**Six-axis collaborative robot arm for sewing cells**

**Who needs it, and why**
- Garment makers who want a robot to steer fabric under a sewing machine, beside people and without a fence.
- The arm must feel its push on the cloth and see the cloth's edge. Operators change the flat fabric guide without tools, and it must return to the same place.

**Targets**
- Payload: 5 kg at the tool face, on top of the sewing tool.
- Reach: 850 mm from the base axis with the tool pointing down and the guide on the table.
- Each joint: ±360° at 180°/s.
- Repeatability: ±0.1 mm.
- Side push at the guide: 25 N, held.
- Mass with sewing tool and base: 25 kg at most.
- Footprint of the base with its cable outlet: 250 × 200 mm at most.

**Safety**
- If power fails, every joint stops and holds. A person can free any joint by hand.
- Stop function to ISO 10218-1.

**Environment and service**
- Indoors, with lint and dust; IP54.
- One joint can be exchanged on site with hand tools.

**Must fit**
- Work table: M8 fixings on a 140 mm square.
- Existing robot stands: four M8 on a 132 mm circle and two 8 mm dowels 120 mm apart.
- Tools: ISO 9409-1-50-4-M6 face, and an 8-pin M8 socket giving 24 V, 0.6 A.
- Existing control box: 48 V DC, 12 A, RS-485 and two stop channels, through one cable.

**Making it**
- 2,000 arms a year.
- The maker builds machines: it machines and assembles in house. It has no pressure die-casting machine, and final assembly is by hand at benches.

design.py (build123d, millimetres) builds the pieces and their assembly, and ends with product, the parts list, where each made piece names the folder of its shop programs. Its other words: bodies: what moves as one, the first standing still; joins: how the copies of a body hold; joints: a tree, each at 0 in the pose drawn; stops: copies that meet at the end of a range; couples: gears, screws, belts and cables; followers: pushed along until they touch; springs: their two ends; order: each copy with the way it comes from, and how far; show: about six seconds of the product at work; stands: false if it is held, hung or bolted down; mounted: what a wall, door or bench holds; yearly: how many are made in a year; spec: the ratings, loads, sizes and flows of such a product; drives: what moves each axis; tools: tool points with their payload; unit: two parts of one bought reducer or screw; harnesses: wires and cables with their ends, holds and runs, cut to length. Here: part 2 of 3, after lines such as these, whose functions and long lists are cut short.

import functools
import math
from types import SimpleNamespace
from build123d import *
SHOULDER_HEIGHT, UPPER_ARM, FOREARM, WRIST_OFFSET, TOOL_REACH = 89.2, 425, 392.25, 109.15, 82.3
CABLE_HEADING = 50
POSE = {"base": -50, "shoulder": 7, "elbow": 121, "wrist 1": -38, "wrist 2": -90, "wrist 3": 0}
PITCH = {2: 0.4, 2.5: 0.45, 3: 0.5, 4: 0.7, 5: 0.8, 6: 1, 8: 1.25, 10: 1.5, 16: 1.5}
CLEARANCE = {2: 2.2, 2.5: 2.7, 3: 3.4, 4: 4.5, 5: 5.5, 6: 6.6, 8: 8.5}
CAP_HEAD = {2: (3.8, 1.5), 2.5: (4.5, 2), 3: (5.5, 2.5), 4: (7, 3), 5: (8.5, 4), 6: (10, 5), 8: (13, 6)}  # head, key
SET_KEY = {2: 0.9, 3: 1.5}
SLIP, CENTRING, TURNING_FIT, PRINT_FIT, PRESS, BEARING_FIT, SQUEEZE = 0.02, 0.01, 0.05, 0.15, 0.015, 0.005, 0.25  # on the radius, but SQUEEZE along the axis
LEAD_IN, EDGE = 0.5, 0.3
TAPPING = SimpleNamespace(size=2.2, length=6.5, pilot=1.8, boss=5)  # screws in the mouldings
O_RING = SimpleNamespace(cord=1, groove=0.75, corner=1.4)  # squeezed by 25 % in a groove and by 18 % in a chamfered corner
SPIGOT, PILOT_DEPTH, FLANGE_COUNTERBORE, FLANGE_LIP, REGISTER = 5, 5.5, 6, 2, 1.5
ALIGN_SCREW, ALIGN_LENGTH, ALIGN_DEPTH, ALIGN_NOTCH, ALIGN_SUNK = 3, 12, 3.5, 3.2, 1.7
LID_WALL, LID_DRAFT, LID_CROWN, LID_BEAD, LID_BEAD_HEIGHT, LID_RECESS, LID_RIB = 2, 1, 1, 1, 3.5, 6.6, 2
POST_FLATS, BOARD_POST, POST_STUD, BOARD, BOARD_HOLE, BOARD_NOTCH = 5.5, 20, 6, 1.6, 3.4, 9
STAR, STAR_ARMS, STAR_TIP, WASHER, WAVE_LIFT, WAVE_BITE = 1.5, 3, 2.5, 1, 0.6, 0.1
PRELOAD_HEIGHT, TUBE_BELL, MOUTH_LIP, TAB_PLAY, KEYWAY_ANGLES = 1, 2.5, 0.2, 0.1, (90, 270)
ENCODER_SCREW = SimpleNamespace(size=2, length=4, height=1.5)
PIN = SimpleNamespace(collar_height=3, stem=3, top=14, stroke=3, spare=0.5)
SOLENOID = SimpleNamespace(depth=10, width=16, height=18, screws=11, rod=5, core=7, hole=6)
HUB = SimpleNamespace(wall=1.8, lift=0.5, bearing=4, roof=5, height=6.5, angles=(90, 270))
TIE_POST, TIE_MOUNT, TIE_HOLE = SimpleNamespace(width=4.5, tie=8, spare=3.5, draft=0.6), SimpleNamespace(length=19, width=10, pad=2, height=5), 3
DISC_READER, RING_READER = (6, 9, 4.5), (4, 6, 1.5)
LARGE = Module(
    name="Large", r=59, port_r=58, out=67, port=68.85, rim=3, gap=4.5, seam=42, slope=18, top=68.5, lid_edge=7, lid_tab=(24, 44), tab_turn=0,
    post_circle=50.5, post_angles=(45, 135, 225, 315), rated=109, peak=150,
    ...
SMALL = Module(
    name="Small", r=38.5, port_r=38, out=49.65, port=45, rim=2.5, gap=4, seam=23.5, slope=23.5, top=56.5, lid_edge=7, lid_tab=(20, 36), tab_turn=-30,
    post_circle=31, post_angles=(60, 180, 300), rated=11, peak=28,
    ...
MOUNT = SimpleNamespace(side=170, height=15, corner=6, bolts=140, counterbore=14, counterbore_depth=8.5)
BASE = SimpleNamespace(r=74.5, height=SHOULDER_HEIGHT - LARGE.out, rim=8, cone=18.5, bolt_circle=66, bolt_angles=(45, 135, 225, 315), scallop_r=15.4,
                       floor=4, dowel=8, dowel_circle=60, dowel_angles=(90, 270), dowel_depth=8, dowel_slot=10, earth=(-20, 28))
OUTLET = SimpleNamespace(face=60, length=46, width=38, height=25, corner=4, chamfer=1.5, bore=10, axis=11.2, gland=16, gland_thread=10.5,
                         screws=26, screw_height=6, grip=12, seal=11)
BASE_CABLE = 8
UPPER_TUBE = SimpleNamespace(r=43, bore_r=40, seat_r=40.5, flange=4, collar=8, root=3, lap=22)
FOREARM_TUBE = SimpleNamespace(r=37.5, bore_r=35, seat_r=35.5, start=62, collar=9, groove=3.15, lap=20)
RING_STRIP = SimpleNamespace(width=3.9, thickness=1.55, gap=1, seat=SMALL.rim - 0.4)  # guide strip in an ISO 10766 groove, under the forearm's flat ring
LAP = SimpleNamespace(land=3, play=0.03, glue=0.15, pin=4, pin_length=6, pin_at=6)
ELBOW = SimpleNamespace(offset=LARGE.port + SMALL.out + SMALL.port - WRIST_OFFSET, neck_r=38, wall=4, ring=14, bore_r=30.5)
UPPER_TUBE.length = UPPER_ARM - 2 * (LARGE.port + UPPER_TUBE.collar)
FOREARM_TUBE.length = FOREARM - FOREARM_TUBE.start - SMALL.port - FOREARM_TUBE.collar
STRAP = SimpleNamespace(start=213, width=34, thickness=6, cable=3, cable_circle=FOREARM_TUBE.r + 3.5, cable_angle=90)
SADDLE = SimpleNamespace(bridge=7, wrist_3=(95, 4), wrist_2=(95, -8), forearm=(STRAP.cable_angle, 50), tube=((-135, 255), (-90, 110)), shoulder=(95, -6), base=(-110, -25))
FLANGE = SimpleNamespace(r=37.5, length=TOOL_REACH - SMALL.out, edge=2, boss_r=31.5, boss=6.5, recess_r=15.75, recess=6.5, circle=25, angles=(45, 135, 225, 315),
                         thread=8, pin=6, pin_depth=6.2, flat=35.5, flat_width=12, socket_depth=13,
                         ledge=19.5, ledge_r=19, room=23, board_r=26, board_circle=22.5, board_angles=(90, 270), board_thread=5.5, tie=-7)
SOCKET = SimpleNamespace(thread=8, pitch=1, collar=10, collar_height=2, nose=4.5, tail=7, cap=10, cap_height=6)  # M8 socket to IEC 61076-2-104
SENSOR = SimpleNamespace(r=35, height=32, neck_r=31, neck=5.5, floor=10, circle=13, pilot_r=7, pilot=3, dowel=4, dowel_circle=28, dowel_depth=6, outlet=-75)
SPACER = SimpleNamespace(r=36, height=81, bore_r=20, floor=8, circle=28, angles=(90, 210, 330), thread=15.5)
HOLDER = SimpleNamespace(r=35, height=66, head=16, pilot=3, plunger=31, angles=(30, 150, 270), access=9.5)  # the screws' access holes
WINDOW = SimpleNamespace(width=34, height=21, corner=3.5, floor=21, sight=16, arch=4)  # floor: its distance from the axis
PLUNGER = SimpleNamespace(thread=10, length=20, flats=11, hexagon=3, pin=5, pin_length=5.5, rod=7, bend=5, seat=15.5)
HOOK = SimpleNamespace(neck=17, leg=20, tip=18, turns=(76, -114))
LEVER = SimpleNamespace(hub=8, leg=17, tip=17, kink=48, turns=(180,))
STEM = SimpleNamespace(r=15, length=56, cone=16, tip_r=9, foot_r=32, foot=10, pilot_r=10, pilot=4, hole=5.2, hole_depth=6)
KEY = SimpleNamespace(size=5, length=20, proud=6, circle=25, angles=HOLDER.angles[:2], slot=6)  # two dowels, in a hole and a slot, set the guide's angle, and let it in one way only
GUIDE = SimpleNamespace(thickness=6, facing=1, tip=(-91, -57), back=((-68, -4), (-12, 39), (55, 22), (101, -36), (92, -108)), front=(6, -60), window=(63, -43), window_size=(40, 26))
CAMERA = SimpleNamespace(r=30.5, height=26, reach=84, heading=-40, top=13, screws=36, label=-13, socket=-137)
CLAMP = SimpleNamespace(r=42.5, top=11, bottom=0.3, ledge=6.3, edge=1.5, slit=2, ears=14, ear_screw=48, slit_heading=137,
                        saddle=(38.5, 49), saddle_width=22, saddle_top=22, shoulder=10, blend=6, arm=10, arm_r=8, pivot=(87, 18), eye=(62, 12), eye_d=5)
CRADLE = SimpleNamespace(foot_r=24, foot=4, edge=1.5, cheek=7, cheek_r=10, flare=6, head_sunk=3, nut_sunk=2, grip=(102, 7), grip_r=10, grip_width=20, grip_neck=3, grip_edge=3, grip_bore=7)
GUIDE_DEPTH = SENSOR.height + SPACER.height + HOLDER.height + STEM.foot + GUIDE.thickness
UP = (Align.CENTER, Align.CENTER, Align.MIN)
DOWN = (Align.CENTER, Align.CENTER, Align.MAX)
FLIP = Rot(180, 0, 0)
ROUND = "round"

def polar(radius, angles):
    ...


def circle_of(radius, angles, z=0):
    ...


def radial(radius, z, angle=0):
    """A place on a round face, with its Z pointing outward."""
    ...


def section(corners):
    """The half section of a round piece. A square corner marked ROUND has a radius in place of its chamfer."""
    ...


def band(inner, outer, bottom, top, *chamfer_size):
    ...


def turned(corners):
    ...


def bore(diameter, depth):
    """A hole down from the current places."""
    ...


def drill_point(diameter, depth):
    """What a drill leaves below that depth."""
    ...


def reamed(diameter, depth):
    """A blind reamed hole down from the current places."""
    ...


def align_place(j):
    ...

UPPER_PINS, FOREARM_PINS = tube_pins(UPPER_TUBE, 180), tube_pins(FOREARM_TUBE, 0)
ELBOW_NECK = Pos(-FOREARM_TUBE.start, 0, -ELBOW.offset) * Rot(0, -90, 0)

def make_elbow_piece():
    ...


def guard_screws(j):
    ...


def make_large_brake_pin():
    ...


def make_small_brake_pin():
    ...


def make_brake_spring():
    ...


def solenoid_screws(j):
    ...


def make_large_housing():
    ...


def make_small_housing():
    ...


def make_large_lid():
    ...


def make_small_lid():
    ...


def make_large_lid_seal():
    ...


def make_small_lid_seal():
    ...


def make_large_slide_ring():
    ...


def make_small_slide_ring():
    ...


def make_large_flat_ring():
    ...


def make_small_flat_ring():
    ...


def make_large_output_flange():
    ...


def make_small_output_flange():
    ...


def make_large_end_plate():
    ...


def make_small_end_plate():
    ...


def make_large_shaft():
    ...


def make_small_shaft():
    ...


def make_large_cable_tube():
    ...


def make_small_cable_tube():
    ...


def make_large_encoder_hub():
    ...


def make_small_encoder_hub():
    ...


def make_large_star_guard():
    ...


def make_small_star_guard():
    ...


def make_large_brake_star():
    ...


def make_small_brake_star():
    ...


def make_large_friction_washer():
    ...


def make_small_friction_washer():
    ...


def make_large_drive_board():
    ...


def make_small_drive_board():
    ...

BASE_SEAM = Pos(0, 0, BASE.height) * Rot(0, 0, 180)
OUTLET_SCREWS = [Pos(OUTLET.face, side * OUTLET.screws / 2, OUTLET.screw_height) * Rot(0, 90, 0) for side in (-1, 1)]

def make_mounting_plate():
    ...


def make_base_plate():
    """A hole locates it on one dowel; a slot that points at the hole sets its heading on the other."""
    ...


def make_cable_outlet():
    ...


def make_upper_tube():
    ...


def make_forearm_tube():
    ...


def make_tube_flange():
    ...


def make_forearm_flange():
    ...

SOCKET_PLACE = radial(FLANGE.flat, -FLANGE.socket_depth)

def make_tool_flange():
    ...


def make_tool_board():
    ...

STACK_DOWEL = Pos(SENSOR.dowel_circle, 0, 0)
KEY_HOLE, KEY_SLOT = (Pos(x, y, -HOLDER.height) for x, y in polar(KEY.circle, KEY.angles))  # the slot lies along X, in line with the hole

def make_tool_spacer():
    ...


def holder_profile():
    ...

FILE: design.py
def make_guide_holder():
    """Three windows over solid sills take the screw heads and show the stem. Between them it stands on three feet."""
    h, w = HOLDER, WINDOW
    middle = -h.head - w.height / 2
    with BuildPart() as piece:
        revolve(section(holder_profile()), Axis.Z)
        with BuildSketch(*(radial(w.floor, z, a) for z in (middle, w.arch - h.height - w.height / 2) for a in SPACER.angles)):
            RectangleRounded(w.height, w.width, w.corner)
        extrude(amount=h.r, mode=Mode.SUBTRACT)
        with BuildSketch(*(radial(w.floor, middle, a) for a in SPACER.angles)):
            RectangleRounded(w.sight, w.sight, w.corner)
        extrude(amount=-w.floor / 2, mode=Mode.SUBTRACT)
        with Locations(circle_of(SPACER.circle, SPACER.angles)):
            bore(CLEARANCE[5], h.head)
        with Locations(circle_of(SPACER.circle, SPACER.angles, middle)):
            bore(h.access, h.height)
        with Locations([radial(h.r, -h.plunger, a) for a in h.angles]):
            bore(PLUNGER.thread, h.r - STEM.r + 1)
        with Locations(KEY_HOLE * FLIP):
            reamed(KEY.size + 2 * BEARING_FIT, KEY.proud + 1)
        with BuildSketch(KEY_SLOT):
            SlotOverall(KEY.slot, KEY.size + 2 * BEARING_FIT)
        extrude(amount=KEY.proud + 1, mode=Mode.SUBTRACT)
        with Locations(STACK_DOWEL):
            reamed(SENSOR.dowel - 2 * PRESS, SENSOR.dowel_depth)
    return piece.part


def stem_profile():
    s, pilot = STEM, STEM.pilot_r - 0.1
    return [(0, -s.foot - s.pilot), (pilot, -s.foot - s.pilot, LEAD_IN), (pilot, -s.foot), (s.foot_r, -s.foot), (s.foot_r, 0, 1), (s.r, 0), (s.r, s.length - s.cone),
            (s.tip_r, s.length), (0, s.length)]


def make_guide_stem():
    """Its cone pushes the plungers back as it goes in."""
    with BuildPart() as piece:
        revolve(section(stem_profile()), Axis.Z)
        with Locations([radial(STEM.r, HOLDER.height - HOLDER.plunger, a) for a in HOLDER.angles]):
            bore(STEM.hole, STEM.hole_depth)
            drill_point(STEM.hole, STEM.hole_depth)
        with Locations(circle_of(KEY.circle, KEY.angles)):
            bore(KEY.size + 2 * CENTRING, STEM.foot)
    return piece.part


def guide_outline():
    g = GUIDE
    with BuildSketch() as plate:
        with BuildLine():
            Line(g.tip, g.back[0])
            ThreePointArc(*g.back[0:3])
            ThreePointArc(*g.back[2:5])
            ThreePointArc(g.back[4], g.front, g.tip)
        make_face()
        fillet(plate.vertices().sort_by_distance(g.tip)[0], 2)
        fillet(plate.vertices().sort_by_distance(g.back[4])[0], 8)
        with Locations(g.window):
            SlotOverall(*g.window_size, mode=Mode.SUBTRACT)
    return plate.sketch


def make_guide_plate():
    with BuildPart() as piece:
        extrude(guide_outline(), GUIDE.thickness, dir=(0, 0, 1))
        Hole(STEM.pilot_r)
        with Locations(circle_of(KEY.circle, KEY.angles)):
            Hole(KEY.size / 2 + LAP.glue)
    return piece.part


def make_guide_facing():
    """Translucent rubber under the plate: it grips the cloth better than the sewing machine's bed does"""
    with BuildPart() as piece:
        extrude(guide_outline(), GUIDE.facing, dir=(0, 0, 1))
    return piece.part


def across(x, z, half_width):
    """Both ends of a bolt along Y, each with its Z pointing outward."""
    return [Pos(x, side * half_width, z) * Rot(-90 * side, 0, 0) for side in (-1, 1)]


CLAMP_BOLT = [Rot(0, 0, CLAMP.slit_heading) * end for end in across(CLAMP.ear_screw, (CLAMP.top + CLAMP.bottom) / 2, CLAMP.ears / 2)]
PIVOT_BOLT = [end * Pos(0, 0, -sunk) for end, sunk in zip(across(*CLAMP.pivot, CLAMP.arm / 2 + CRADLE.cheek), (CRADLE.head_sunk, CRADLE.nut_sunk))]
CLAMP_TIE = Pos(CLAMP.eye[0], 0, CLAMP.saddle_top)
CAMERA_SCREWS = [Pos(CAMERA.reach, side * CAMERA.screws / 2, CRADLE.foot - CAMERA.top) for side in (-1, 1)]


def make_camera_clamp():
    """A slit ring grips the flange's boss. A saddle on it blends into an arm with an eye, a tunnel for the cable tie and a round knuckle."""
    c, grip_r, skirt_r = CLAMP, FLANGE.boss_r + PRINT_FIT, FLANGE.r + 2 * PRINT_FIT
    (x, z), (root, front), slope, ear_r = c.pivot, c.saddle, c.arm_r * math.sqrt(0.5), (c.top - c.bottom) / 2
    with BuildPart() as arm:
        with BuildSketch(Plane.XZ) as side:
            Polygon((root, c.bottom), (x + 2 * slope - z + c.bottom, c.bottom), (x + slope, z - slope), (x, c.saddle_top), (root, c.saddle_top), align=None)
            with Locations(c.pivot):
                Circle(c.arm_r)
            fillet(side.vertices().sort_by_distance((x - c.arm_r, c.saddle_top))[0], 2 * c.blend)
            fillet(side.vertices().sort_by_distance((root, c.saddle_top))[0], c.blend / 2)
        extrude(amount=c.saddle_width, both=True)
        with BuildSketch() as plan:
            with Locations((root, 0)):
                RectangleRounded(front - root, c.saddle_width, c.edge, align=(Align.MIN, Align.CENTER))
                Rectangle(x, c.arm, align=(Align.MIN, Align.CENTER))
            fillet(plan.vertices().sort_by_distance((front, 0))[:2], c.blend - 2)
        extrude(amount=2 * c.saddle_top, mode=Mode.INTERSECT)
        with BuildSketch(Plane.YZ) as end:
            Rectangle(c.saddle_width + 1, c.saddle_top + 1, align=(Align.CENTER, Align.MIN))
            fillet(end.vertices().group_by(Axis.Y)[-1], c.shoulder)
            Rectangle(c.arm + 1, 2 * c.saddle_top, align=(Align.CENTER, Align.MIN))
        extrude(amount=2 * x, mode=Mode.INTERSECT)
    with BuildPart() as piece:
        revolve(section([(0, c.bottom), (c.r, c.bottom, LEAD_IN), (c.r, c.top, c.edge, ROUND), (0, c.top)]), Axis.Z)
        with BuildSketch(Plane.XZ.rotated((0, 0, c.slit_heading))) as ears:
            with Locations((0, c.bottom)):
                Rectangle(c.ear_screw + ear_r, 2 * ear_r, align=Align.MIN)
            fillet(ears.vertices().group_by(Axis.X)[-1].sort_by(Axis.Y)[-1], ear_r)
        extrude(amount=c.ears / 2, both=True)
        add(arm.part)
        revolve(section([(0, 0), (grip_r, 0), (grip_r, c.ledge, LEAD_IN), (skirt_r, c.ledge), (skirt_r, c.saddle_top), (0, c.saddle_top)]), Axis.Z, mode=Mode.SUBTRACT)
        Box(2 * c.r, c.slit, c.saddle_top, rotation=(0, 0, c.slit_heading), align=(Align.MIN, Align.CENTER, Align.MIN), mode=Mode.SUBTRACT)
        with Locations(CLAMP_BOLT[0], PIVOT_BOLT[0]):
            bore(CLEARANCE[4], c.arm + CRADLE.cheek)
        with BuildSketch(CLAMP_TIE * Rot(90, 0, 0)):
            Circle(STRAP.cable + 2)
            Circle(STRAP.cable, mode=Mode.SUBTRACT)
        extrude(amount=2, both=True, mode=Mode.SUBTRACT)
        with Locations(across(*c.eye, c.arm)[0]):
            bore(c.eye_d, 2 * c.arm)
    return piece.part


def make_camera_cradle():
    """A round foot on the camera, two round-topped cheeks that the pivot screw draws onto the arm, and a barrel grip by which it is tilted."""
    c, (x, z), deck, half = CRADLE, CLAMP.pivot, CRADLE.foot - CAMERA.top, CLAMP.arm / 2 + CRADLE.cheek
    back, front, slope = x - c.cheek_r, x + c.cheek_r, c.grip_r * math.sqrt(0.5)
    (grip_x, grip_z), neck = c.grip, deck + c.grip_neck
    chin = grip_x + 2 * slope - grip_z + neck
    with BuildPart() as grip:
        with BuildSketch(Plane.XZ) as side:
            with BuildLine():  # its underside rises at 45 degrees
                Polyline((grip_x, grip_z + c.grip_r), (x, grip_z + c.grip_r), (x, -CAMERA.top), (chin, -CAMERA.top), (chin, neck), (grip_x + slope, grip_z - slope))
                CenterArc(c.grip, c.grip_r, -45, 135)
            make_face()
            fillet(side.vertices().sort_by_distance((chin, neck))[0], c.grip_edge)
        extrude(amount=c.grip_width / 2, both=True)
        fillet(grip.faces().filter_by(Axis.Y).edges(), c.grip_edge)
    with BuildPart() as piece:
        with BuildSketch(Plane.XZ):
            with BuildLine():
                Polyline((back - c.flare, deck), (back - c.flare, -CAMERA.top), (front, -CAMERA.top), (front, z))
                CenterArc(CLAMP.pivot, c.cheek_r, 0, 180)
                Line((back, z), (back, deck + c.flare))
                CenterArc((back - c.flare, deck + c.flare), c.flare, 0, -90)
            make_face()
        extrude(amount=half, both=True)
        fillet(piece.faces().filter_by(Axis.Y).edges(), c.edge)
        add(grip.part)
        with Locations((front - c.edge, 0, deck)):
            Box(2 * c.foot_r, CLAMP.arm + 2 * PRINT_FIT, 2 * c.foot_r, align=(Align.MAX, Align.CENTER, Align.MIN), mode=Mode.SUBTRACT)
        with Locations((CAMERA.reach, 0, -CAMERA.top)):
            add(turned([(0, 0), (c.foot_r, 0, LEAD_IN), (c.foot_r, c.foot, c.edge, ROUND), (0, c.foot)]))
        with Locations(across(*c.grip, half)[0]):
            bore(c.grip_bore, 2 * half)
        with Locations(PIVOT_BOLT[0]):
            bore(CLEARANCE[4], 2 * half)
            Cylinder(CAP_HEAD[4][0] / 2 + LEAD_IN, c.head_sunk, align=UP, mode=Mode.SUBTRACT)
        with BuildSketch(PIVOT_BOLT[1]):  # traps the nut
            RegularPolygon(CAP_HEAD[4][0] / 2 + PRINT_FIT, 6, major_radius=False)
        extrude(amount=c.nut_sunk, mode=Mode.SUBTRACT)
        with Locations(CAMERA_SCREWS):
            bore(CLEARANCE[3], c.foot)
    return piece.part


# ---- Bought: gear, output bearing, motor, brake and encoder parts
# The gear comes as one unit with its bearing. Ground registers centre flexspline in outer ring and circular spline in inner ring; the end plate centres the unit in the housing
def flexspline(j):
    inner, web, face, register = j.pitch_r - 0.8, j.gear_top - 1, j.gear_top - j.brim, j.brim_register - BEARING_FIT
    with BuildPart() as piece:
        revolve(section([(inner, j.gear_face + 1), (j.pitch_r, j.gear_face + 1), (j.pitch_r, j.cam_top), (inner + 0.5, j.cam_top + 1), (inner + 0.5, web - 0.5), (j.brim_r, web - 0.5),
                         (j.brim_r, face - REGISTER), (register, face - REGISTER, EDGE), (register, face), (j.gear_r, face),
                         (j.gear_r, j.gear_top), (j.brim_r, j.gear_top), (j.brim_r, web), (inner, web)]), Axis.Z)
        with Locations(circle_of(j.gear_circle, j.gear_angles, j.gear_top)):
            bore(CLEARANCE[j.screw], j.brim)
    return piece.part


def circular_spline(j):
    teeth, top, register = j.pitch_r + 0.05, j.gear_face + j.spline_length, j.spline_register - BEARING_FIT
    with BuildPart() as piece:
        revolve(section([(teeth, j.gear_face, EDGE), (j.spline_r, j.gear_face, EDGE), (j.spline_r, top, EDGE), (register, top), (register, top + REGISTER, EDGE),
                         (teeth, top + REGISTER, EDGE)]), Axis.Z)
        with Locations(circle_of(j.spline_circle, j.gear_angles, top)):
            bore(CLEARANCE[j.screw], j.spline_length)
    return piece.part


def wave_generator(j):
    outer, race = j.pitch_r - 0.85, j.pitch_r / 16
    with BuildPart() as piece:
        revolve(section(band(j.journal_r + 1, outer, j.gear_face + 1, j.cam_top, LEAD_IN)), Axis.Z)
        for z in (j.gear_face + 1, j.cam_top - 1):
            revolve(section(band(outer - 3 * race, outer - race, z, z + 1)), Axis.Z, mode=Mode.SUBTRACT)
    return piece.part


def roller_track(j, play):
    size = j.ring_length / 8
    z = j.gear_top - j.brim - 2 - size
    return [(j.spline_r + play, z - size), (j.spline_r + play + size, z), (j.spline_r + play, z + size)]


def output_outer_ring(j):
    top, front = j.gear_top - j.brim, j.gear_top - j.brim - j.ring_length
    with BuildPart() as piece:
        revolve(section([(j.spline_r + 3, front), (j.gear_r, front, EDGE), (j.gear_r, top), (j.brim_register, top), (j.brim_register, top - REGISTER - 0.1),
                         (j.spline_r + 0.06, top - REGISTER - 0.1), *roller_track(j, 0.06)[::-1], (j.spline_r + 0.06, front + 5), (j.spline_r + 3, front + 5)]), Axis.Z)
        with Locations(circle_of(j.gear_circle, j.gear_angles, top)):
            bore(CLEARANCE[j.screw], j.ring_length)
    return piece.part


def output_inner_ring(j):
    top, front = j.gear_top - j.brim - 0.5, j.gear_face + j.spline_length
    with BuildPart() as piece:
        revolve(section([(j.pitch_r + 1, front + REGISTER + 0.1), (j.spline_register, front + REGISTER + 0.1), (j.spline_register, front),
                         (j.spline_r, front), *roller_track(j, 0), (j.spline_r, top), (j.pitch_r + 1, top)]), Axis.Z)
        with Locations([place * FLIP for place in circle_of(j.spline_circle, j.gear_angles, front)]):
            bore(j.screw, j.gear_thread + 0.5)
    return piece.part


def output_seal(j):
    z, r = j.gear_top - j.brim - j.ring_length, j.spline_r
    return turned([(r + 3 + SQUEEZE, z + 1), (r + 3 + SQUEEZE, z + 5), (r + 2.2, z + 5), (r + 2.2, z + 2), (r + 1.2, z + 2), (r + 0.8, z + 4.5), (r - SQUEEZE, z + 4), (r + 0.5, z + 1)])


def bearing_ring(bore_r, outer_r, width, outer):
    split_r = bore_r + (outer_r - bore_r) * 0.4
    race, seat = (split_r + 0.02, outer_r) if outer else (split_r, bore_r)
    return turned([(seat, 0, EDGE), (race, 0, EDGE), (race, width / 4), (race + width / 4, width / 2), (race, 3 * width / 4), (race, width, EDGE), (seat, width, EDGE)])


def shaft_bearing(j, outer):
    return bearing_ring(j.journal_r, j.bearing_r, j.bearing_width, outer)


def tube_bearing(j, outer):
    return bearing_ring(j.neck_r, j.hub_r, HUB.bearing, outer)


def stator(j):
    inner, outer, low, high = j.rotor_r + 0.5, j.stator_r - SLIP, j.stack_bottom, j.stack_top
    return turned([(inner, low), (inner + 1, low), (inner + 1, low - j.winding, 1), (outer - 2, low - j.winding, 1), (outer - 2, low), (outer, low),
                   (outer, high), (outer - 2, high), (outer - 2, high + j.winding + 1, 1), (inner + 1, high + j.winding + 1, 1), (inner + 1, high), (inner, high)])


def rotor(j):
    return turned(band(j.journal_r - 0.5 + SLIP, j.rotor_r, j.stack_bottom - 1, j.stack_top + 1, 0.2))


def wave_washer(inner, outer, strip, height):
    """Three waves, drawn a little into both faces that they press."""
    def rail(r):
        lift = (height - strip) / 2 + WAVE_BITE
        return Edge.make_spline([(x, y, lift * (1 + math.cos(k * math.pi / 4)) - WAVE_BITE) for k, (x, y) in enumerate(polar(r, range(0, 360, 15)))], periodic=True)

    return Solid.extrude(Face.make_surface_from_curves(rail(inner), rail(outer)), (0, 0, strip))


def wave_spring(j):
    """Two lie nested on the lowest washer and press the stack against the circlip, with 600 N in a large joint and 180 N in a small one.
    Greased, at a friction of 0.1, the star slips at 220 or 37 N m of the joint."""
    return wave_washer(j.brake_r + 0.3, j.washer_r - 0.6, j.wave, WAVE_LIFT + j.wave)


def preload_washer(j):
    """Under the front bearing's outer ring, which floats: it holds the shaft against the rear bearing."""
    return wave_washer((j.journal_r + j.bearing_r) / 2, j.bearing_r - 0.2, j.preload, PRELOAD_HEIGHT)


def circlip(j):
    inner, outer = j.brake_r - j.groove[0], j.brake_r * 1.1 + 1
    with BuildPart() as piece:
        with BuildSketch():
            Circle(outer)
            with Locations((-outer, 0)):
                RectangleRounded(4, 9, 1)
                Rectangle(outer, 1.5, mode=Mode.SUBTRACT)
                with GridLocations(0, 5, 1, 2):
                    Circle(0.85, mode=Mode.SUBTRACT)
            Circle(inner, mode=Mode.SUBTRACT)
        extrude(amount=j.clip)
    return piece.part


def disc_screw(j):
    return radial(j.disc_seat + ENCODER_SCREW.length, j.disc + ENCODER_SCREW.height)


def ring_screw(j):
    return radial(j.neck_r - CENTRING + ENCODER_SCREW.length, j.ring_seat + ENCODER_SCREW.height)


def with_set_screw(corners, seat):
    """A ring with a thread through its wall, toward +X."""
    with BuildPart() as piece:
        revolve(section(corners), Axis.Z)
        with Locations(radial(0, seat + ENCODER_SCREW.height, 180)):
            bore(ENCODER_SCREW.size, max(r for r, *rest in corners) + 1)
    return piece.part


def code_disc(j):
    inner, under = j.disc_seat + SLIP, j.shaft_top - 0.8
    return with_set_screw([(inner, j.disc, 0.2), (j.disc_hub, j.disc), (j.disc_hub, under), (j.disc_r, under), (j.disc_r, j.shaft_top), (inner, j.shaft_top)], j.disc)


def magnet_ring(j):
    return with_set_screw(band(j.neck_r, j.ring_r, j.ring_seat, j.board - RING_READER[2] - 0.5, 0.2), j.ring_seat)


def block(size):
    with BuildPart() as piece:
        Box(*size, align=DOWN)
    return piece.part


def solenoid():
    s = SOLENOID
    with BuildPart() as piece:
        Box(s.depth, s.width, s.height, align=UP)
        fillet(piece.edges().filter_by(Axis.Z), 2)
        revolve(section([(0, 0), (s.rod / 2 + 0.05, 0), (s.rod / 2 + 0.05, 4), (s.core / 2 + 0.05, 4), (s.core / 2 + 0.05, 11 + PIN.stroke), (1.6, 11 + PIN.stroke),
                         (1.6, s.height), (0, s.height)]), Axis.Z, mode=Mode.SUBTRACT)
        with Locations([Pos(0, side * s.screws / 2) * FLIP for side in (-1, 1)]):
            bore(2, 4.5)
    return piece.part


def solenoid_plunger():
    """Its flat lower end pushes the brake pin; its upper end is the button that frees the joint by hand."""
    s, end = SOLENOID, PIN.top - BOARD_POST - BOARD
    return turned([(0, end), (s.rod / 2, end), (s.rod / 2, 4), (s.core / 2, 4), (s.core / 2, 11),
                   (1.5, 11), (1.5, s.height + 1.5, EDGE), (0, s.height + 1.5)])


# ---- Bought: fasteners and fittings
def key_socket(flats, top, depth):
    with BuildSketch(Plane.XY.offset(top)) as key:
        RegularPolygon(flats / 2, 6, major_radius=False)
    extrude(key.sketch, -depth, mode=Mode.SUBTRACT)


def shank(size, length):
    return [(0, -length), (size / 2, -length, 0.12 * size), (size / 2, 0)]


@functools.cache
def cap_screw(size, length):
    head, key = CAP_HEAD[size]
    with BuildPart() as piece:
        revolve(section([*shank(size, length), (head / 2, 0), (head / 2, size, 0.1 * size), (0, size)]), Axis.Z)
        key_socket(key, size, 0.55 * size)
    return piece.part


def button_screw(length):
    with BuildPart() as piece:
        revolve(section([*shank(3, length), (2.85, 0), (2.85, 0.25), (2.6, 0.66), (1.9, 1.3), (1.2, 1.65), (0, 1.65)]), Axis.Z)
        key_socket(2, 1.65, 1)
    return piece.part


def tapping_screw():
    r, length = TAPPING.size / 2, TAPPING.length
    with BuildPart() as piece:
        revolve(section([(0, -length), (0.2, -length), (r, 1.6 * r - length), (r, 0), (2.1, 0), (2.1, 1.05), (1.4, 1.8), (0, 1.8)]), Axis.Z)
        with Locations(circle_of(0, (0, 90), 1.8)):
            Box(2, 0.5, 1, align=DOWN, mode=Mode.SUBTRACT)
    return piece.part


def o_ring(inner):
    with BuildPart() as piece:
        Torus((inner + O_RING.cord) / 2, O_RING.cord / 2)
    return piece.part


def set_screw(size, length):
    with BuildPart() as piece:
        revolve(section([*shank(size, length), (0, 0)]), Axis.Z)
        key_socket(SET_KEY[size], 0, 2 * size / 3)
    return piece.part


def seam_screw(j):
    """Hexagon head screw with a captive washer."""
    flats = CAP_HEAD[j.screw][0]
    with BuildPart() as piece:
        revolve(section([*shank(j.screw, j.seam_screw - j.washer), (j.screw, 0), (j.screw, j.washer), (0, j.washer)]), Axis.Z)
        with BuildSketch(Plane.XY.offset(j.washer)):
            RegularPolygon(flats / 2, 6, major_radius=False, rotation=30)
        extrude(amount=4 * PITCH[j.screw])
    return piece.part


def lock_nut():
    with BuildPart() as piece:
        with BuildSketch():
            RegularPolygon(3.5, 6, major_radius=False)
            Circle(2, mode=Mode.SUBTRACT)
        extrude(amount=3.2)
        revolve(section([(2, 3.2), (3.3, 3.2), (3.3, 5, 0.5), (2, 5)]), Axis.Z)
    return piece.part


def post(length):
    with BuildPart() as piece:
        with BuildSketch():
            RegularPolygon(POST_FLATS / 2, 6, major_radius=False, rotation=30)
        extrude(amount=length)
        Cylinder(1.5, POST_STUD, align=DOWN)
        with Locations((0, 0, length)):
            bore(3, POST_STUD + 2)
    return piece.part


def dowel(size, length):
    return turned([(0, 0), (size / 2, 0, 0.1 * size), (size / 2, length, 0.1 * size), (0, length)])


def gland():
    with BuildPart() as piece:
        revolve(section([(0, -8), (8, -8), (8, 0), (7.6, 0), (7.6, 5.5), (10.6, 5.5), (10.6, 19), (10, 20.1), (7.6, 25), (0, 25)]), Axis.Z)
        with BuildSketch():
            RegularPolygon(9.5, 6, major_radius=False)
        extrude(amount=3.5)
        Hole(BASE_CABLE / 2)
    return piece.part


def tool_socket():
    s = SOCKET
    with BuildPart() as piece:
        revolve(section([(0, -s.tail), (s.thread / 2, -s.tail), (s.thread / 2, s.collar_height + s.nose, EDGE), (0, s.collar_height + s.nose)]), Axis.Z)
        with BuildSketch():
            RegularPolygon(s.collar / 2, 6, major_radius=False, rotation=30)
        extrude(amount=s.collar_height)
        with Locations(Pos(0, 0, s.collar_height + s.nose), *circle_of(2, [k * 360 / 7 for k in range(7)], s.collar_height + s.nose)):
            bore(0.7, 3)
    return piece.part


def socket_cap():
    s = SOCKET
    return turned([(0, s.nose + 0.5), (s.thread / 2, s.nose + 0.5), (s.thread / 2, 0), (s.cap / 2, 0, EDGE), (s.cap / 2, s.cap_height, 1), (0, s.cap_height)])

def force_sensor():
    s = SENSOR
    with BuildPart() as piece:
        revolve(section([(0, 4), (FLANGE.recess_r - SLIP, 4, LEAD_IN), (FLANGE.recess_r - SLIP, 0), (s.neck_r, 0), (s.neck_r, -s.neck), (s.r, -s.neck, 1), (s.r, -s.height, 1),
                         (s.pilot_r, -s.height), (s.pilot_r, s.pilot - s.height), (0, s.pilot - s.height)]), Axis.Z)
        with Locations([place * FLIP for place in circle_of(FLANGE.circle, FLANGE.angles, -s.height)]):
            bore(11, s.height - s.floor)
            bore(CLEARANCE[6], s.height)
        with Locations([place * FLIP for place in circle_of(s.circle, SPACER.angles, -s.height)]):
            bore(5, 9)
        with Locations((0, FLANGE.circle, 0)):
            bore(FLANGE.pin + 2 * BEARING_FIT, 6)
        with Locations(Pos(0, 0, -s.height) * STACK_DOWEL * FLIP):
            bore(s.dowel + 2 * BEARING_FIT, s.dowel_depth + 0.5)
    return piece.part


def depth_camera():
    c = CAMERA
    with BuildPart() as piece:
        Cylinder(c.r, c.height, align=DOWN)
        fillet(piece.edges().sort_by(Axis.Z)[-1], 4)
        fillet(piece.edges().sort_by(Axis.Z)[0], 2)
        with Locations(radial(c.r, -c.height / 2, c.label)):
            Box(11, 34, 11, mode=Mode.SUBTRACT)
        with Locations((0, 0, -5)):
            Cylinder(c.r - 1, c.height - 10, align=DOWN)
        with GridLocations(0, c.screws, 1, 2):
            bore(3, 5)
    return piece.part


def plunger_body():
    """A spring plunger without its handle; origin at the inner end of its threaded body."""
    p = PLUNGER
    with BuildPart() as piece:
        revolve(section([(0, -p.pin_length), (p.pin / 2, -p.pin_length, LEAD_IN), (p.pin / 2, 0), (p.thread / 2, 0, LEAD_IN), (p.thread / 2, p.length), (0, p.length)]), Axis.Z)
        with BuildSketch(Plane.XY.offset(p.length)):
            RegularPolygon(p.flats / 2, 6, major_radius=False)
        extrude(amount=p.hexagon)
    return piece.part


def handle(*corners):
    """Round rod, bent at the corners, with a rounded tip."""
    with BuildPart() as rod:
        with BuildLine():
            path = FilletPolyline(*corners, radius=PLUNGER.bend)
        with BuildSketch(Plane(path @ 0, z_dir=path % 0)):
            Circle(PLUNGER.rod / 2)
        sweep()
        fillet(rod.faces().filter_by(GeomType.PLANE).sort_by_distance(corners[-1])[0].edges(), PLUNGER.rod / 3)
    return rod.part


def index_plunger():
    """Its handle is bent back into a hook for a finger."""
    top = PLUNGER.length + PLUNGER.hexagon
    with BuildPart() as piece:
        add(plunger_body())
        add(handle((0, 0, top), (0, 0, top + HOOK.neck), (HOOK.leg, 0, top + HOOK.neck), (HOOK.leg, 0, top + HOOK.neck - HOOK.tip)))
    return piece.part


def lever_plunger():
    """A cranked lever turns its pin out over a cam."""
    top, [(along, out)] = PLUNGER.length + PLUNGER.hexagon, polar(LEVER.tip, [LEVER.kink])
    middle = top + LEVER.hub / 2
    with BuildPart() as piece:
        add(plunger_body())
        revolve(section([(0, top), (PLUNGER.thread / 2, top), (PLUNGER.thread / 2, top + LEVER.hub, EDGE), (0, top + LEVER.hub)]), Axis.Z)
        add(handle((0, 0, middle), (LEVER.leg, 0, middle), (LEVER.leg + along, 0, middle + out)))
    return piece.part


def tie_mount():
    """Bedded in epoxy on the bore of the elbow's neck, whose axis is its Z"""
    m, outward = TIE_MOUNT, (Align.MAX, Align.CENTER, Align.CENTER)
    with BuildPart() as piece:
        with Locations((ELBOW.bore_r, 0, 0)):
            Box(m.pad, m.width, m.length, align=outward)
            Box(m.height, m.width / 2, m.width, align=outward)
        with Locations((ELBOW.bore_r - m.pad, 0, 0)):
            Box(TIE_HOLE / 2, m.width, TIE_HOLE, align=outward, mode=Mode.SUBTRACT)
        Cylinder(ELBOW.bore_r - SLIP, m.length, rotation=(0, 0, 180), mode=Mode.INTERSECT)
    return piece.part


def cable_saddle():
    """A tie mount for round faces: its hollow foot lies along X, and its bridge takes the tie either way"""
    m = TIE_MOUNT
    with BuildPart() as piece:
        Box(m.length, m.width, 2 * m.pad)
        Box(SADDLE.bridge, SADDLE.bridge, m.height, align=UP)
        with Locations(circle_of(0, (0, 90), m.pad)):
            Box(m.width, TIE_HOLE, TIE_HOLE / 2, align=UP, mode=Mode.SUBTRACT)
        with Locations((0, 0, -LARGE.r)):
            Cylinder(LARGE.r + SLIP, m.length, rotation=(0, 90, 0), mode=Mode.SUBTRACT)
    return piece.part


def ring_strip():
    """Cut to length and laid round the flange once the seam's screws are tight."""
    s, play = RING_STRIP, (SMALL.gap - RING_STRIP.width) / 2
    with BuildPart() as piece:
        revolve(section(band(SMALL.slide_r - s.thickness, SMALL.slide_r, play, play + s.width)), Axis.Z)
        Box(SMALL.r, s.gap, SMALL.gap, align=(Align.MIN, Align.CENTER, Align.MIN), mode=Mode.SUBTRACT)
    return piece.part


def cable_strap():
    """Wound round the forearm and the two tool cables."""
    with BuildPart() as piece:
        revolve(section(band(FOREARM_TUBE.r, FOREARM_TUBE.r + STRAP.thickness, 0, STRAP.width, 1)), Axis.Z)
        with Locations(circle_of(STRAP.cable_circle, [STRAP.cable_angle], STRAP.width)):
            Cylinder(STRAP.cable + 2, STRAP.width, align=DOWN)
            bore(2 * STRAP.cable, STRAP.width)
        Hole(FOREARM_TUBE.r)
    return piece.part


# ---- Frames, from the table to the tool
AXES = list(POSE)
SIZE = [LARGE] * 3 + [SMALL] * 3
BASE_FRAME = Pos(0, 0, MOUNT.height) * Rot(0, 0, CABLE_HEADING)


def chain():
    """The frame of each joint's housing and of its output. Base and shoulder stand on their outputs, the others on their ports."""
    outputs = [BASE_FRAME * BASE_SEAM * Pos(0, 0, LARGE.out)]
    housings = [outputs[0] * Rot(0, 0, POSE["base"])]
    outputs.append(housings[0] * LARGE.port_face * Pos(0, 0, LARGE.out))
    housings.append(outputs[1] * Rot(0, 0, -POSE["shoulder"]))
    housings.append(housings[1] * Pos(UPPER_ARM, 0, 0) * Rot(0, 0, 180))
    outputs.append(housings[2] * Rot(0, 0, -POSE["elbow"]))
    housings.append(outputs[2] * Pos(-FOREARM, 0, -LARGE.out - ELBOW.offset) * FLIP)
    for axis in AXES[3:]:
        outputs.append(housings[-1] * Rot(0, 0, POSE[axis]))
        housings.append(outputs[-1] * Pos(0, 0, -SMALL.out) * SMALL.port_face.inverse())
    return housings[:6], outputs


HOUSING, OUTPUT = chain()
PORT = [frame * j.port_face for frame, j in zip(HOUSING, SIZE)]
SEAM = [frame * Pos(0, 0, -j.out) for frame, j in zip(OUTPUT, SIZE)]
TOOL = SEAM[5] * Pos(0, 0, -FLANGE.length) * Rot(0, 0, -90)
SPACER_FRAME = TOOL * Pos(0, 0, -SENSOR.height)
HOLDER_FRAME = SPACER_FRAME * Pos(0, 0, -SPACER.height)
PLUNGERS = [radial(PLUNGER.seat, -HOLDER.plunger, angle) * Rot(0, 0, turn) for angle, turn in zip(HOLDER.angles, LEVER.turns + HOOK.turns)]
CAMERA_ARM = TOOL * Rot(0, 0, CAMERA.heading)
FOREARM_FRAME = SEAM[2] * ELBOW_NECK
ELBOW_TIE = FOREARM_FRAME * Pos(0, 0, FOREARM_TUBE.lap / 2) * Rot(0, 0, 180)
SADDLES = [SimpleNamespace(copy=f"Cable saddle-{k + 1}", seat=seat, place=frame * radial(radius, z, angle)) for k, (seat, frame, radius, (angle, z)) in enumerate((
    ("Small housing-3", HOUSING[5], SMALL.r, SADDLE.wrist_3), ("Small housing-2", HOUSING[4], SMALL.r, SADDLE.wrist_2), ("Forearm tube-1", FOREARM_FRAME, FOREARM_TUBE.r, SADDLE.forearm),
    *(("Upper tube-1", PORT[1], UPPER_TUBE.r, place) for place in SADDLE.tube),
    ("Large housing-2", HOUSING[1], LARGE.r, SADDLE.shoulder), ("Large housing-1", HOUSING[0], LARGE.r, SADDLE.base)))]


def on(frames, piece, places=Location()):
    """Copies of a piece at each of the places in each of the frames."""
    many = lambda item: item if isinstance(item, list) else [item]
    return [frame * place * piece for frame in many(frames) for place in many(places)]


def level(*heights):
    return [Pos(0, 0, z) for z in heights]


def from_below(radius, angles, z):
    return [place * FLIP for place in circle_of(radius, angles, z)]


if __name__ == "__main__":
    assembly = Compound(children=[
        BASE_FRAME * make_mounting_plate(),  # Mounting plate-1
        BASE_FRAME * make_base_plate(),  # Base plate-1
        *on(BASE_FRAME, dowel(BASE.dowel, 16), circle_of(BASE.dowel_circle, BASE.dowel_angles, -10)),  # Base dowel
        *on(BASE_FRAME, cap_screw(8, 20), circle_of(BASE.bolt_circle, BASE.bolt_angles, BASE.rim)),  # Base bolt
        BASE_FRAME * make_cable_outlet(),  # Cable outlet-1
        BASE_FRAME * radial(OUTLET.face + O_RING.groove / 2, OUTLET.axis) * o_ring(OUTLET.seal),  # Outlet seal-1
        *on(BASE_FRAME * Pos(OUTLET.grip, 0, 0), cap_screw(4, 20), OUTLET_SCREWS),  # Outlet screw
        BASE_FRAME * radial(OUTLET.face + OUTLET.length, OUTLET.axis) * Rot(0, 0, 30) * gland(),  # Cable gland-1
        BASE_FRAME * Pos(*BASE.earth, BASE.floor + 0.8) * cap_screw(3, 4),  # Earth screw-1
        *on(HOUSING[:3], make_large_housing()),  # Large housing
        *on(HOUSING[:3], make_large_lid()),  # Large lid
        *on(HOUSING[:3], make_large_lid_seal(), Location(LARGE.lid_plane)),  # Large lid seal
        *on(HOUSING[:3], make_large_slide_ring(), level(LARGE.rim_top + 0.1)),  # Large slide ring
        *on(HOUSING[:3], make_large_flat_ring(), level(LARGE.rim_top)),  # Large flat ring
        *on(OUTPUT[:3], make_large_output_flange()),  # Large output flange
        *on(OUTPUT[:3], make_large_cable_tube()),  # Large cable tube
        *on(OUTPUT[:3], cap_screw(LARGE.screw, LARGE.flange_screw), from_below(LARGE.spline_circle, LARGE.gear_angles, FLANGE_COUNTERBORE - LARGE.out - SPIGOT)),  # Large flange screw
        *on(OUTPUT[:3], seam_screw(LARGE), circle_of(LARGE.seam_circle, LARGE.seam_angles, LARGE.rim_top)),  # Large seam screw
        *on(OUTPUT[:3], circular_spline(LARGE)),  # Large circular spline
        *on(HOUSING[:3], flexspline(LARGE)),  # Large flexspline
        *on(HOUSING[:3], wave_generator(LARGE)),  # Large wave generator
        *on(OUTPUT[:3], output_inner_ring(LARGE)),  # Large output bearing inner
        *on(HOUSING[:3], output_outer_ring(LARGE)),  # Large output bearing outer
        *on(HOUSING[:3], output_seal(LARGE)),  # Large output seal
        *on(HOUSING[:3], cap_screw(LARGE.screw, LARGE.gear_screw), from_below(LARGE.gear_circle, LARGE.gear_angles, LARGE.gear_top - LARGE.brim - LARGE.ring_length)),  # Large gear screw
        *on(HOUSING[:3], make_large_end_plate()),  # Large end plate
        *on(HOUSING[:3], make_large_shaft()),  # Large shaft
        *on(HOUSING[:3], shaft_bearing(LARGE, outer=False), level(LARGE.front_bearing, LARGE.rear_bearing)),  # Large shaft bearing inner
        *on(HOUSING[:3], shaft_bearing(LARGE, outer=True), level(LARGE.front_bearing, LARGE.rear_bearing)),  # Large shaft bearing outer
        *on(OUTPUT[:3], preload_washer(LARGE), level(LARGE.front_bearing - PRELOAD_HEIGHT)),  # Large preload washer
        *on(HOUSING[:3], stator(LARGE)),  # Large stator
        *on(HOUSING[:3], rotor(LARGE)),  # Large rotor
        *on(HOUSING[:3], make_large_friction_washer(), level(*LARGE.washers)),  # Large friction washer
        *on(HOUSING[:3], make_large_brake_star(), Pos(0, 0, LARGE.star) * Rot(0, 0, LARGE.pin_angle + 180 / STAR_ARMS)),  # Large brake star
        *on(HOUSING[:3], wave_spring(LARGE), level(LARGE.springs, LARGE.springs + LARGE.wave)),  # Large wave spring
        *on(HOUSING[:3], circlip(LARGE), level(LARGE.circlip)),  # Large circlip
        *on(HOUSING[:3], code_disc(LARGE)),  # Large code disc
        *on(HOUSING[:3], magnet_ring(LARGE)),  # Large magnet ring
        *on(HOUSING[:3], make_large_drive_board(), level(LARGE.board)),  # Large drive board
        *on(HOUSING[:3], make_large_encoder_hub(), level(LARGE.board_top)),  # Large encoder hub
        *on(OUTPUT[:3], tube_bearing(LARGE, outer=False), level(LARGE.tube_bearing)),  # Large tube bearing inner
        *on(HOUSING[:3], tube_bearing(LARGE, outer=True), level(LARGE.tube_bearing)),  # Large tube bearing outer
        *on(HOUSING[:3], make_large_star_guard(), level(LARGE.board)),  # Large star guard
        *on(HOUSING[:3], make_large_brake_pin(), LARGE.pin_place * Pos(0, 0, LARGE.deck)),  # Large brake pin
        *on(HOUSING[3:], make_small_housing()),  # Small housing
        *on(HOUSING[3:], make_small_lid()),  # Small lid
        *on(HOUSING[3:], make_small_lid_seal(), Location(SMALL.lid_plane)),  # Small lid seal
        *on(HOUSING[3:], make_small_slide_ring(), level(SMALL.rim_top + 0.1)),  # Small slide ring
        *on(HOUSING[3:], make_small_flat_ring(), level(SMALL.rim_top)),  # Small flat ring
        *on(OUTPUT[3:], make_small_output_flange()),  # Small output flange
        *on(OUTPUT[3:], make_small_cable_tube()),  # Small cable tube
        *on(OUTPUT[3:], cap_screw(SMALL.screw, SMALL.flange_screw), from_below(SMALL.spline_circle, SMALL.gear_angles, FLANGE_COUNTERBORE - SMALL.out - SPIGOT)),  # Small flange screw
        *on(OUTPUT[3:], seam_screw(SMALL), circle_of(SMALL.seam_circle, SMALL.seam_angles, SMALL.rim_top)),  # Small seam screw
        *on(OUTPUT[3:], circular_spline(SMALL)),  # Small circular spline
        *on(HOUSING[3:], flexspline(SMALL)),  # Small flexspline
        *on(HOUSING[3:], wave_generator(SMALL)),  # Small wave generator
        *on(OUTPUT[3:], output_inner_ring(SMALL)),  # Small output bearing inner
        *on(HOUSING[3:], output_outer_ring(SMALL)),  # Small output bearing outer
        *on(HOUSING[3:], output_seal(SMALL)),  # Small output seal
        *on(HOUSING[3:], cap_screw(SMALL.screw, SMALL.gear_screw), from_below(SMALL.gear_circle, SMALL.gear_angles, SMALL.gear_top - SMALL.brim - SMALL.ring_length)),  # Small gear screw
        *on(HOUSING[3:], make_small_end_plate()),  # Small end plate
        *on(HOUSING[3:], make_small_shaft()),  # Small shaft
        *on(HOUSING[3:], shaft_bearing(SMALL, outer=False), level(SMALL.front_bearing, SMALL.rear_bearing)),  # Small shaft bearing inner
        *on(HOUSING[3:], shaft_bearing(SMALL, outer=True), level(SMALL.front_bearing, SMALL.rear_bearing)),  # Small shaft bearing outer
        *on(OUTPUT[3:], preload_washer(SMALL), level(SMALL.front_bearing - PRELOAD_HEIGHT)),  # Small preload washer
        *on(HOUSING[3:], stator(SMALL)),  # Small stator
        *on(HOUSING[3:], rotor(SMALL)),  # Small rotor
        *on(HOUSING[3:], make_small_friction_washer(), level(*SMALL.washers)),  # Small friction washer
        *on(HOUSING[3:], make_small_brake_star(), Pos(0, 0, SMALL.star) * Rot(0, 0, SMALL.pin_angle + 180 / STAR_ARMS)),  # Small brake star
        *on(HOUSING[3:], wave_spring(SMALL), level(SMALL.springs, SMALL.springs + SMALL.wave)),  # Small wave spring
        *on(HOUSING[3:], circlip(SMALL), level(SMALL.circlip)),  # Small circlip
        *on(HOUSING[3:], code_disc(SMALL)),  # Small code disc
        *on(HOUSING[3:], magnet_ring(SMALL)),  # Small magnet ring
        *on(HOUSING[3:], make_small_drive_board(), level(SMALL.board)),  # Small drive board
        *on(HOUSING[3:], make_small_encoder_hub(), level(SMALL.board_top)),  # Small encoder hub
        *on(OUTPUT[3:], tube_bearing(SMALL, outer=False), level(SMALL.tube_bearing)),  # Small tube bearing inner
        *on(HOUSING[3:], tube_bearing(SMALL, outer=True), level(SMALL.tube_bearing)),  # Small tube bearing outer
        *on(HOUSING[3:], make_small_star_guard(), level(SMALL.board)),  # Small star guard
        *on(HOUSING[3:], make_small_brake_pin(), SMALL.pin_place * Pos(0, 0, SMALL.deck)),  # Small brake pin
        *on([frame * place for frame, j in zip(HOUSING, SIZE) for place in (disc_screw(j), ring_screw(j))], set_screw(ENCODER_SCREW.size, ENCODER_SCREW.length)),  # Encoder screw
        *on([frame * place for frame, j in zip(HOUSING, SIZE) for place in from_below(j.hub_circle, HUB.angles, j.board)], tapping_screw()),  # Hub screw
        *on([frame * Pos(0, 0, j.board_top) * place for frame, j in zip(HOUSING, SIZE) for place in guard_screws(j)], tapping_screw()),  # Guard screw
        *on([frame * j.pin_place * Pos(0, 0, j.deck - j.pin_bore) for frame, j in zip(HOUSING, SIZE)], make_brake_spring()),  # Brake spring
        *on([frame * j.pin_place * Pos(0, 0, j.board + BOARD) for frame, j in zip(HOUSING, SIZE)], solenoid()),  # Solenoid
        *on([frame * j.pin_place * Pos(0, 0, j.board + BOARD) for frame, j in zip(HOUSING, SIZE)], solenoid_plunger()),  # Solenoid plunger
        *on([frame * Pos(0, 0, j.board) * place * FLIP for frame, j in zip(HOUSING, SIZE) for place in solenoid_screws(j)], cap_screw(2, 5)),  # Solenoid screw
        *on([frame * Pos(0, 0, j.board) * j.disc_reader for frame, j in zip(HOUSING, SIZE)], block(DISC_READER)),  # Motor encoder head
        *on([frame * Pos(0, 0, j.board) * j.ring_reader for frame, j in zip(HOUSING, SIZE)], block(RING_READER)),  # Output encoder head
        *on([frame * place for frame, j in zip(HOUSING, SIZE) for place in circle_of(j.post_circle, j.post_angles, j.deck)], post(BOARD_POST)),  # Board post
        *on(HOUSING[:3], post(LARGE.lid_post), circle_of(LARGE.post_circle, LARGE.post_angles, LARGE.board + BOARD)),  # Large lid post
        *on(HOUSING[3:], post(SMALL.lid_post), circle_of(SMALL.post_circle, SMALL.post_angles, SMALL.board + BOARD)),  # Small lid post
        *on([frame * place for frame, j in zip(HOUSING, SIZE) for place in circle_of(j.post_circle, j.post_angles, j.post_top + LID_WALL)], button_screw(8)),  # Lid screw
        *on([frame * align_place(j) for frame, j in zip(SEAM + PORT[1:4], SIZE + SIZE[1:4])], set_screw(ALIGN_SCREW, ALIGN_LENGTH), level(-ALIGN_SUNK)),  # Alignment screw
        *on(PORT[1:3], make_tube_flange()),  # Tube flange
        *on(PORT[1:3], o_ring(2 * LARGE.spigot_r), level(-O_RING.groove / 2)),  # Tube seal
        *on(PORT[1:3], cap_screw(4, 12), circle_of(LARGE.seam_circle, LARGE.seam_angles, UPPER_TUBE.flange)),  # Tube screw
        PORT[1] * Pos(0, 0, UPPER_TUBE.collar) * make_upper_tube(),  # Upper tube-1
        SEAM[2] * make_elbow_piece(),  # Elbow piece-1
        ELBOW_TIE * tie_mount(),  # Tie mount-1
        FOREARM_FRAME * make_forearm_tube(),  # Forearm tube-1
        *on([PORT[1] * Pos(0, 0, UPPER_TUBE.collar) * place for place in UPPER_PINS] + [FOREARM_FRAME * place for place in FOREARM_PINS], dowel(LAP.pin, LAP.pin_length), FLIP),  # Tube dowel
        PORT[3] * make_forearm_flange(),  # Forearm flange-1
        PORT[3] * Pos(0, 0, RING_STRIP.seat) * ring_strip(),  # Ring strip-1
        PORT[3] * Pos(0, 0, RING_STRIP.seat) * make_small_flat_ring(),  # Small flat ring-4
        *on(PORT[3], seam_screw(SMALL), circle_of(SMALL.seam_circle, SMALL.seam_angles, SMALL.rim)),  # Small seam screw
        FOREARM_FRAME * Pos(0, 0, STRAP.start) * cable_strap(),  # Cable strap-1
        *on([saddle.place for saddle in SADDLES], cable_saddle()),  # Cable saddle
        SEAM[5] * make_tool_flange(),  # Tool flange-1
        SEAM[5] * Pos(0, 0, -FLANGE.ledge) * make_tool_board(),  # Tool board-1
        *on(SEAM[5], cap_screw(2.5, 6), circle_of(FLANGE.board_circle, FLANGE.board_angles, BOARD - FLANGE.ledge)),  # Tool board screw
        SEAM[5] * SOCKET_PLACE * tool_socket(),  # Tool socket-1
        SEAM[5] * SOCKET_PLACE * Pos(0, 0, SOCKET.collar_height) * socket_cap(),  # Socket cap-1
        TOOL * Pos(0, FLANGE.circle, -6) * dowel(FLANGE.pin, 12),  # Tool dowel-1
        TOOL * force_sensor(),  # Force sensor-1
        *on(TOOL, cap_screw(6, 16), from_below(FLANGE.circle, FLANGE.angles, -SENSOR.floor)),  # Sensor screw
        SPACER_FRAME * make_tool_spacer(),  # Tool spacer-1
        *on(SPACER_FRAME, cap_screw(5, 16), from_below(SENSOR.circle, SPACER.angles, -SPACER.floor - WASHER)),  # Spacer screw
        *on(SPACER_FRAME, turned(band(2.65, 5, 0, WASHER)), from_below(SENSOR.circle, SPACER.angles, -SPACER.floor)),  # Spacer washer
        *on([SPACER_FRAME, HOLDER_FRAME], dowel(SENSOR.dowel, 2 * SENSOR.dowel_depth), STACK_DOWEL * Pos(0, 0, -SENSOR.dowel_depth)),  # Spacer dowel
        HOLDER_FRAME * make_guide_holder(),  # Guide holder-1
        *on(HOLDER_FRAME, cap_screw(5, 30), from_below(SPACER.circle, SPACER.angles, -HOLDER.head)),  # Holder screw
        HOLDER_FRAME * PLUNGERS[0] * lever_plunger(),  # Lever plunger-1
        *on(HOLDER_FRAME, index_plunger(), PLUNGERS[1:]),  # Index plunger
        HOLDER_FRAME * Pos(0, 0, -HOLDER.height) * make_guide_stem(),  # Guide stem-1
        TOOL * Pos(0, 0, -GUIDE_DEPTH) * make_guide_plate(),  # Guide plate-1
        *on(HOLDER_FRAME, dowel(KEY.size, KEY.length), from_below(KEY.circle, KEY.angles, KEY.proud - HOLDER.height)),  # Guide dowel
        TOOL * Pos(0, 0, -GUIDE_DEPTH - GUIDE.facing) * make_guide_facing(),  # Guide facing-1
        CAMERA_ARM * make_camera_clamp(),  # Camera clamp-1
        CAMERA_ARM * make_camera_cradle(),  # Camera cradle-1
        CAMERA_ARM * CLAMP_BOLT[0] * cap_screw(4, 20),  # Clamp screw-1
        CAMERA_ARM * PIVOT_BOLT[0] * cap_screw(4, 25),  # Pivot screw-1
        *on(CAMERA_ARM, lock_nut(), [CLAMP_BOLT[1], PIVOT_BOLT[1]]),  # Clamp nut
        CAMERA_ARM * Pos(CAMERA.reach, 0, -CAMERA.top) * depth_camera(),  # Depth camera-1
        *on(CAMERA_ARM, cap_screw(3, 8), CAMERA_SCREWS),  # Camera screw
    ])


# ---- Names and places of the copies
def at(frame, x=0, y=0, z=0):
    return [round(v, 4) for v in (frame * Pos(x, y, z)).position]


def way(frame, x=0, y=0, z=0):
    return [round(v, 6) for v in (frame * Pos(x, y, z)).position - frame.position]


def names(piece, count, before=0):
    return [f"{piece}-{before + k + 1}" for k in range(count)]


def each(n, piece, count):
    """Joint n's copies of a piece that comes in two sizes."""
    return names(f"{SIZE[n].name} {piece}", count, n % 3 * count)


def its(n, piece):
    return each(n, piece, 1)[0]


def some(n, *pieces):
    return [its(n, piece) for piece in pieces]


def common(n, *pieces):
    return [f"{piece}-{n + 1}" for piece in pieces]


def at_posts(n, piece):
    return names(piece, len(SIZE[n].post_angles), sum(len(j.post_angles) for j in SIZE[:n]))


def seam_screws(n):
    return each(n, "seam screw", len(SIZE[n].seam_angles))


def encoder_screws(n):
    """The code disc's and the magnet ring's."""
    return names("Encoder screw", 2, 2 * n)


def shaft_bearings(n):
    """Inner and outer ring of the front and of the rear bearing."""
    return [list(pair) for pair in zip(each(n, "shaft bearing inner", 2), each(n, "shaft bearing outer", 2))]


FOREARM_SCREWS = names("Small seam screw", len(SMALL.seam_angles), 3 * len(SMALL.seam_angles))

# ---- Pieces
GREY, BLUE, BRIGHT, ALLOY = "#6e6f70 paint", "#86b8dc plastic", "aluminium", "aluminium 6061-T6"


def made(name, material, finish):
    return {name: {"folder": name.lower().replace(" ", "_"), "material": material, "finish": finish}}


def unit(name, material, finish, grams, **more):
    return {"bought": name, "material": material, "finish": finish, "grams": grams, **more}


def thread(male, size, start, end, place=(0, 0), pitch=None):
    return {"male": male, "d": size, "pitch": pitch or PITCH[size], "from": [*place, start], "to": [*place, end]}


def set_screw_thread(inner, outer, seat):
    z = seat + ENCODER_SCREW.height
    return thread(False, ENCODER_SCREW.size, z, z) | {"from": [outer, 0, z], "to": [inner, 0, z]}


def module_pieces(j):
    pick = lambda large, small: large if j is LARGE else small
    gear = f"strain wave reducer unit with sealed crossed roller bearing, hollow hat type, size {j.gear_size}, ratio 100" + pick(", high-torque version, mean limit 140 Nm", "")
    motor = f"frameless servo motor {2 * j.stator_r:g}x{j.stack}, 48 V, " + pick("0.125 Nm/A, 1.44 Nm 11.5 A, 3600 rpm", "0.125 Nm/A, 0.37 Nm 3 A, 3600 rpm")  # 40 V at full speed
    balls = f"ball bearing {j.bearing}-2RS {2 * j.journal_r:g}x{2 * j.bearing_r:g}x{j.bearing_width}"
    hub_balls = f"ball bearing {j.hub_bearing}-ZZ {2 * j.neck_r:g}x{2 * j.hub_r:g}x{HUB.bearing}"
    ring_face, race = j.gear_face + j.spline_length, "bearing steel 100Cr6"
    pieces = {}  # the castings are treated to T6, and the lid seal is closed-cell EPDM
    for name, material, finish in (
            ("housing", "aluminium A356", GREY), ("lid", "PC-ABS", BLUE), ("lid seal", "foam", "black rubber"), ("slide ring", "PTFE", "grey plastic"),
            ("flat ring", "rubber NBR", "black rubber"), ("output flange", "aluminium 7075-T6", BRIGHT), ("cable tube", ALLOY, BRIGHT), ("end plate", ALLOY, BRIGHT),
            ("shaft", "steel C45", "steel"), ("brake star", "spring steel", "blackened steel"), ("friction washer", "spring steel", "steel"), ("drive board", "FR4", "green plastic"),
            ("brake pin", "case-hardening steel 16MnCr5", "steel"), ("encoder hub", "PBT-GF30 V0", "black plastic"), ("star guard", "PBT-GF30 V0", "black plastic")):
        pieces |= made(f"{j.name} {name}", material, finish)
    bought = {
        "flange screw": {"bought": f"ISO4762 M{j.screw}x{j.flange_screw}"},
        "gear screw": {"bought": f"ISO4762 M{j.screw}x{j.gear_screw}"},
        "seam screw": unit(f"hexagon head screw with captive washer M{j.screw}x{j.seam_screw} (ISO 10644)", "bolt steel 23MnB4", "zinc steel", pick(2.2, 0.9),
                           threads=[thread(True, j.screw, 0, j.washer - j.seam_screw)]),
        "circular spline": unit(gear, "ductile iron", "steel", pick(215, 54)),
        "flexspline": unit(gear, "alloy steel 42CrMo4", "steel", pick(110, 38)),
        "wave generator": unit(gear, race, "steel", pick(140, 26)),
        "output bearing inner": unit(gear, race, "steel", pick(330, 80),
                                     threads=[thread(False, j.screw, ring_face, ring_face + j.gear_thread + 0.5, p) for p in polar(j.spline_circle, j.gear_angles)]),
        "output bearing outer": unit(gear, race, "steel", pick(550, 180)),
        "output seal": unit(gear, "rubber NBR", "black rubber", pick(6, 3), flexible=True),
        "shaft bearing inner": unit(balls, race, "steel", pick(11, 2)),
        "shaft bearing outer": unit(balls, race, "steel", pick(18, 4)),
        "tube bearing inner": unit(hub_balls, race, "steel", pick(2, 1.2)),
        "tube bearing outer": unit(hub_balls, race, "steel", pick(4, 2)),
        "stator": unit(motor, "electrical steel M270-35A", "copper", pick(380, 105)),
        "rotor": unit(motor, "steel C45", "dark grey paint", pick(135, 38)),
        "wave spring": unit(f"wave spring washer for shaft {2 * j.brake_r:g}, strip {j.wave}, " + pick("300 N at 0.85 mm", "90 N at 0.5 mm"), "spring steel", "steel", pick(3.1, 0.5), flexible=True),
        "preload washer": unit(f"wave spring washer for bore {2 * j.bearing_r:g}, strip {j.preload}, " + pick("30 N at 0.9 mm", "15 N at 0.7 mm"), "spring steel", "steel", pick(1.5, 0.3), flexible=True),
        "circlip": unit(f"circlip DIN 471 {2 * j.brake_r:g}x{j.clip}", "spring steel", "blackened steel", pick(3.3, 0.8), flexible=True),
        "code disc": unit(f"reflective encoder disc {2 * j.disc_r} mm on set-screw hub", ALLOY, "chrome", pick(7, 4), threads=[set_screw_thread(j.disc_seat, j.disc_hub, j.disc)]),
        "magnet ring": unit(f"magnetic absolute encoder ring {2 * j.ring_r:g} mm on set-screw hub", "stainless steel 430", "black paint", pick(13, 8),
                            threads=[set_screw_thread(j.neck_r, j.ring_r, j.ring_seat)]),
        "lid post": post_piece(j.lid_post)}
    return pieces | {f"{j.name} {name}": piece for name, piece in bought.items()}


def post_piece(length):
    return unit(f"hexagon spacer M3x{length}, male-female", "free-cutting steel 11SMnPb30", "zinc steel", length / 5,
                threads=[thread(True, 3, 0, -POST_STUD), thread(False, 3, length, length - POST_STUD - 2)])
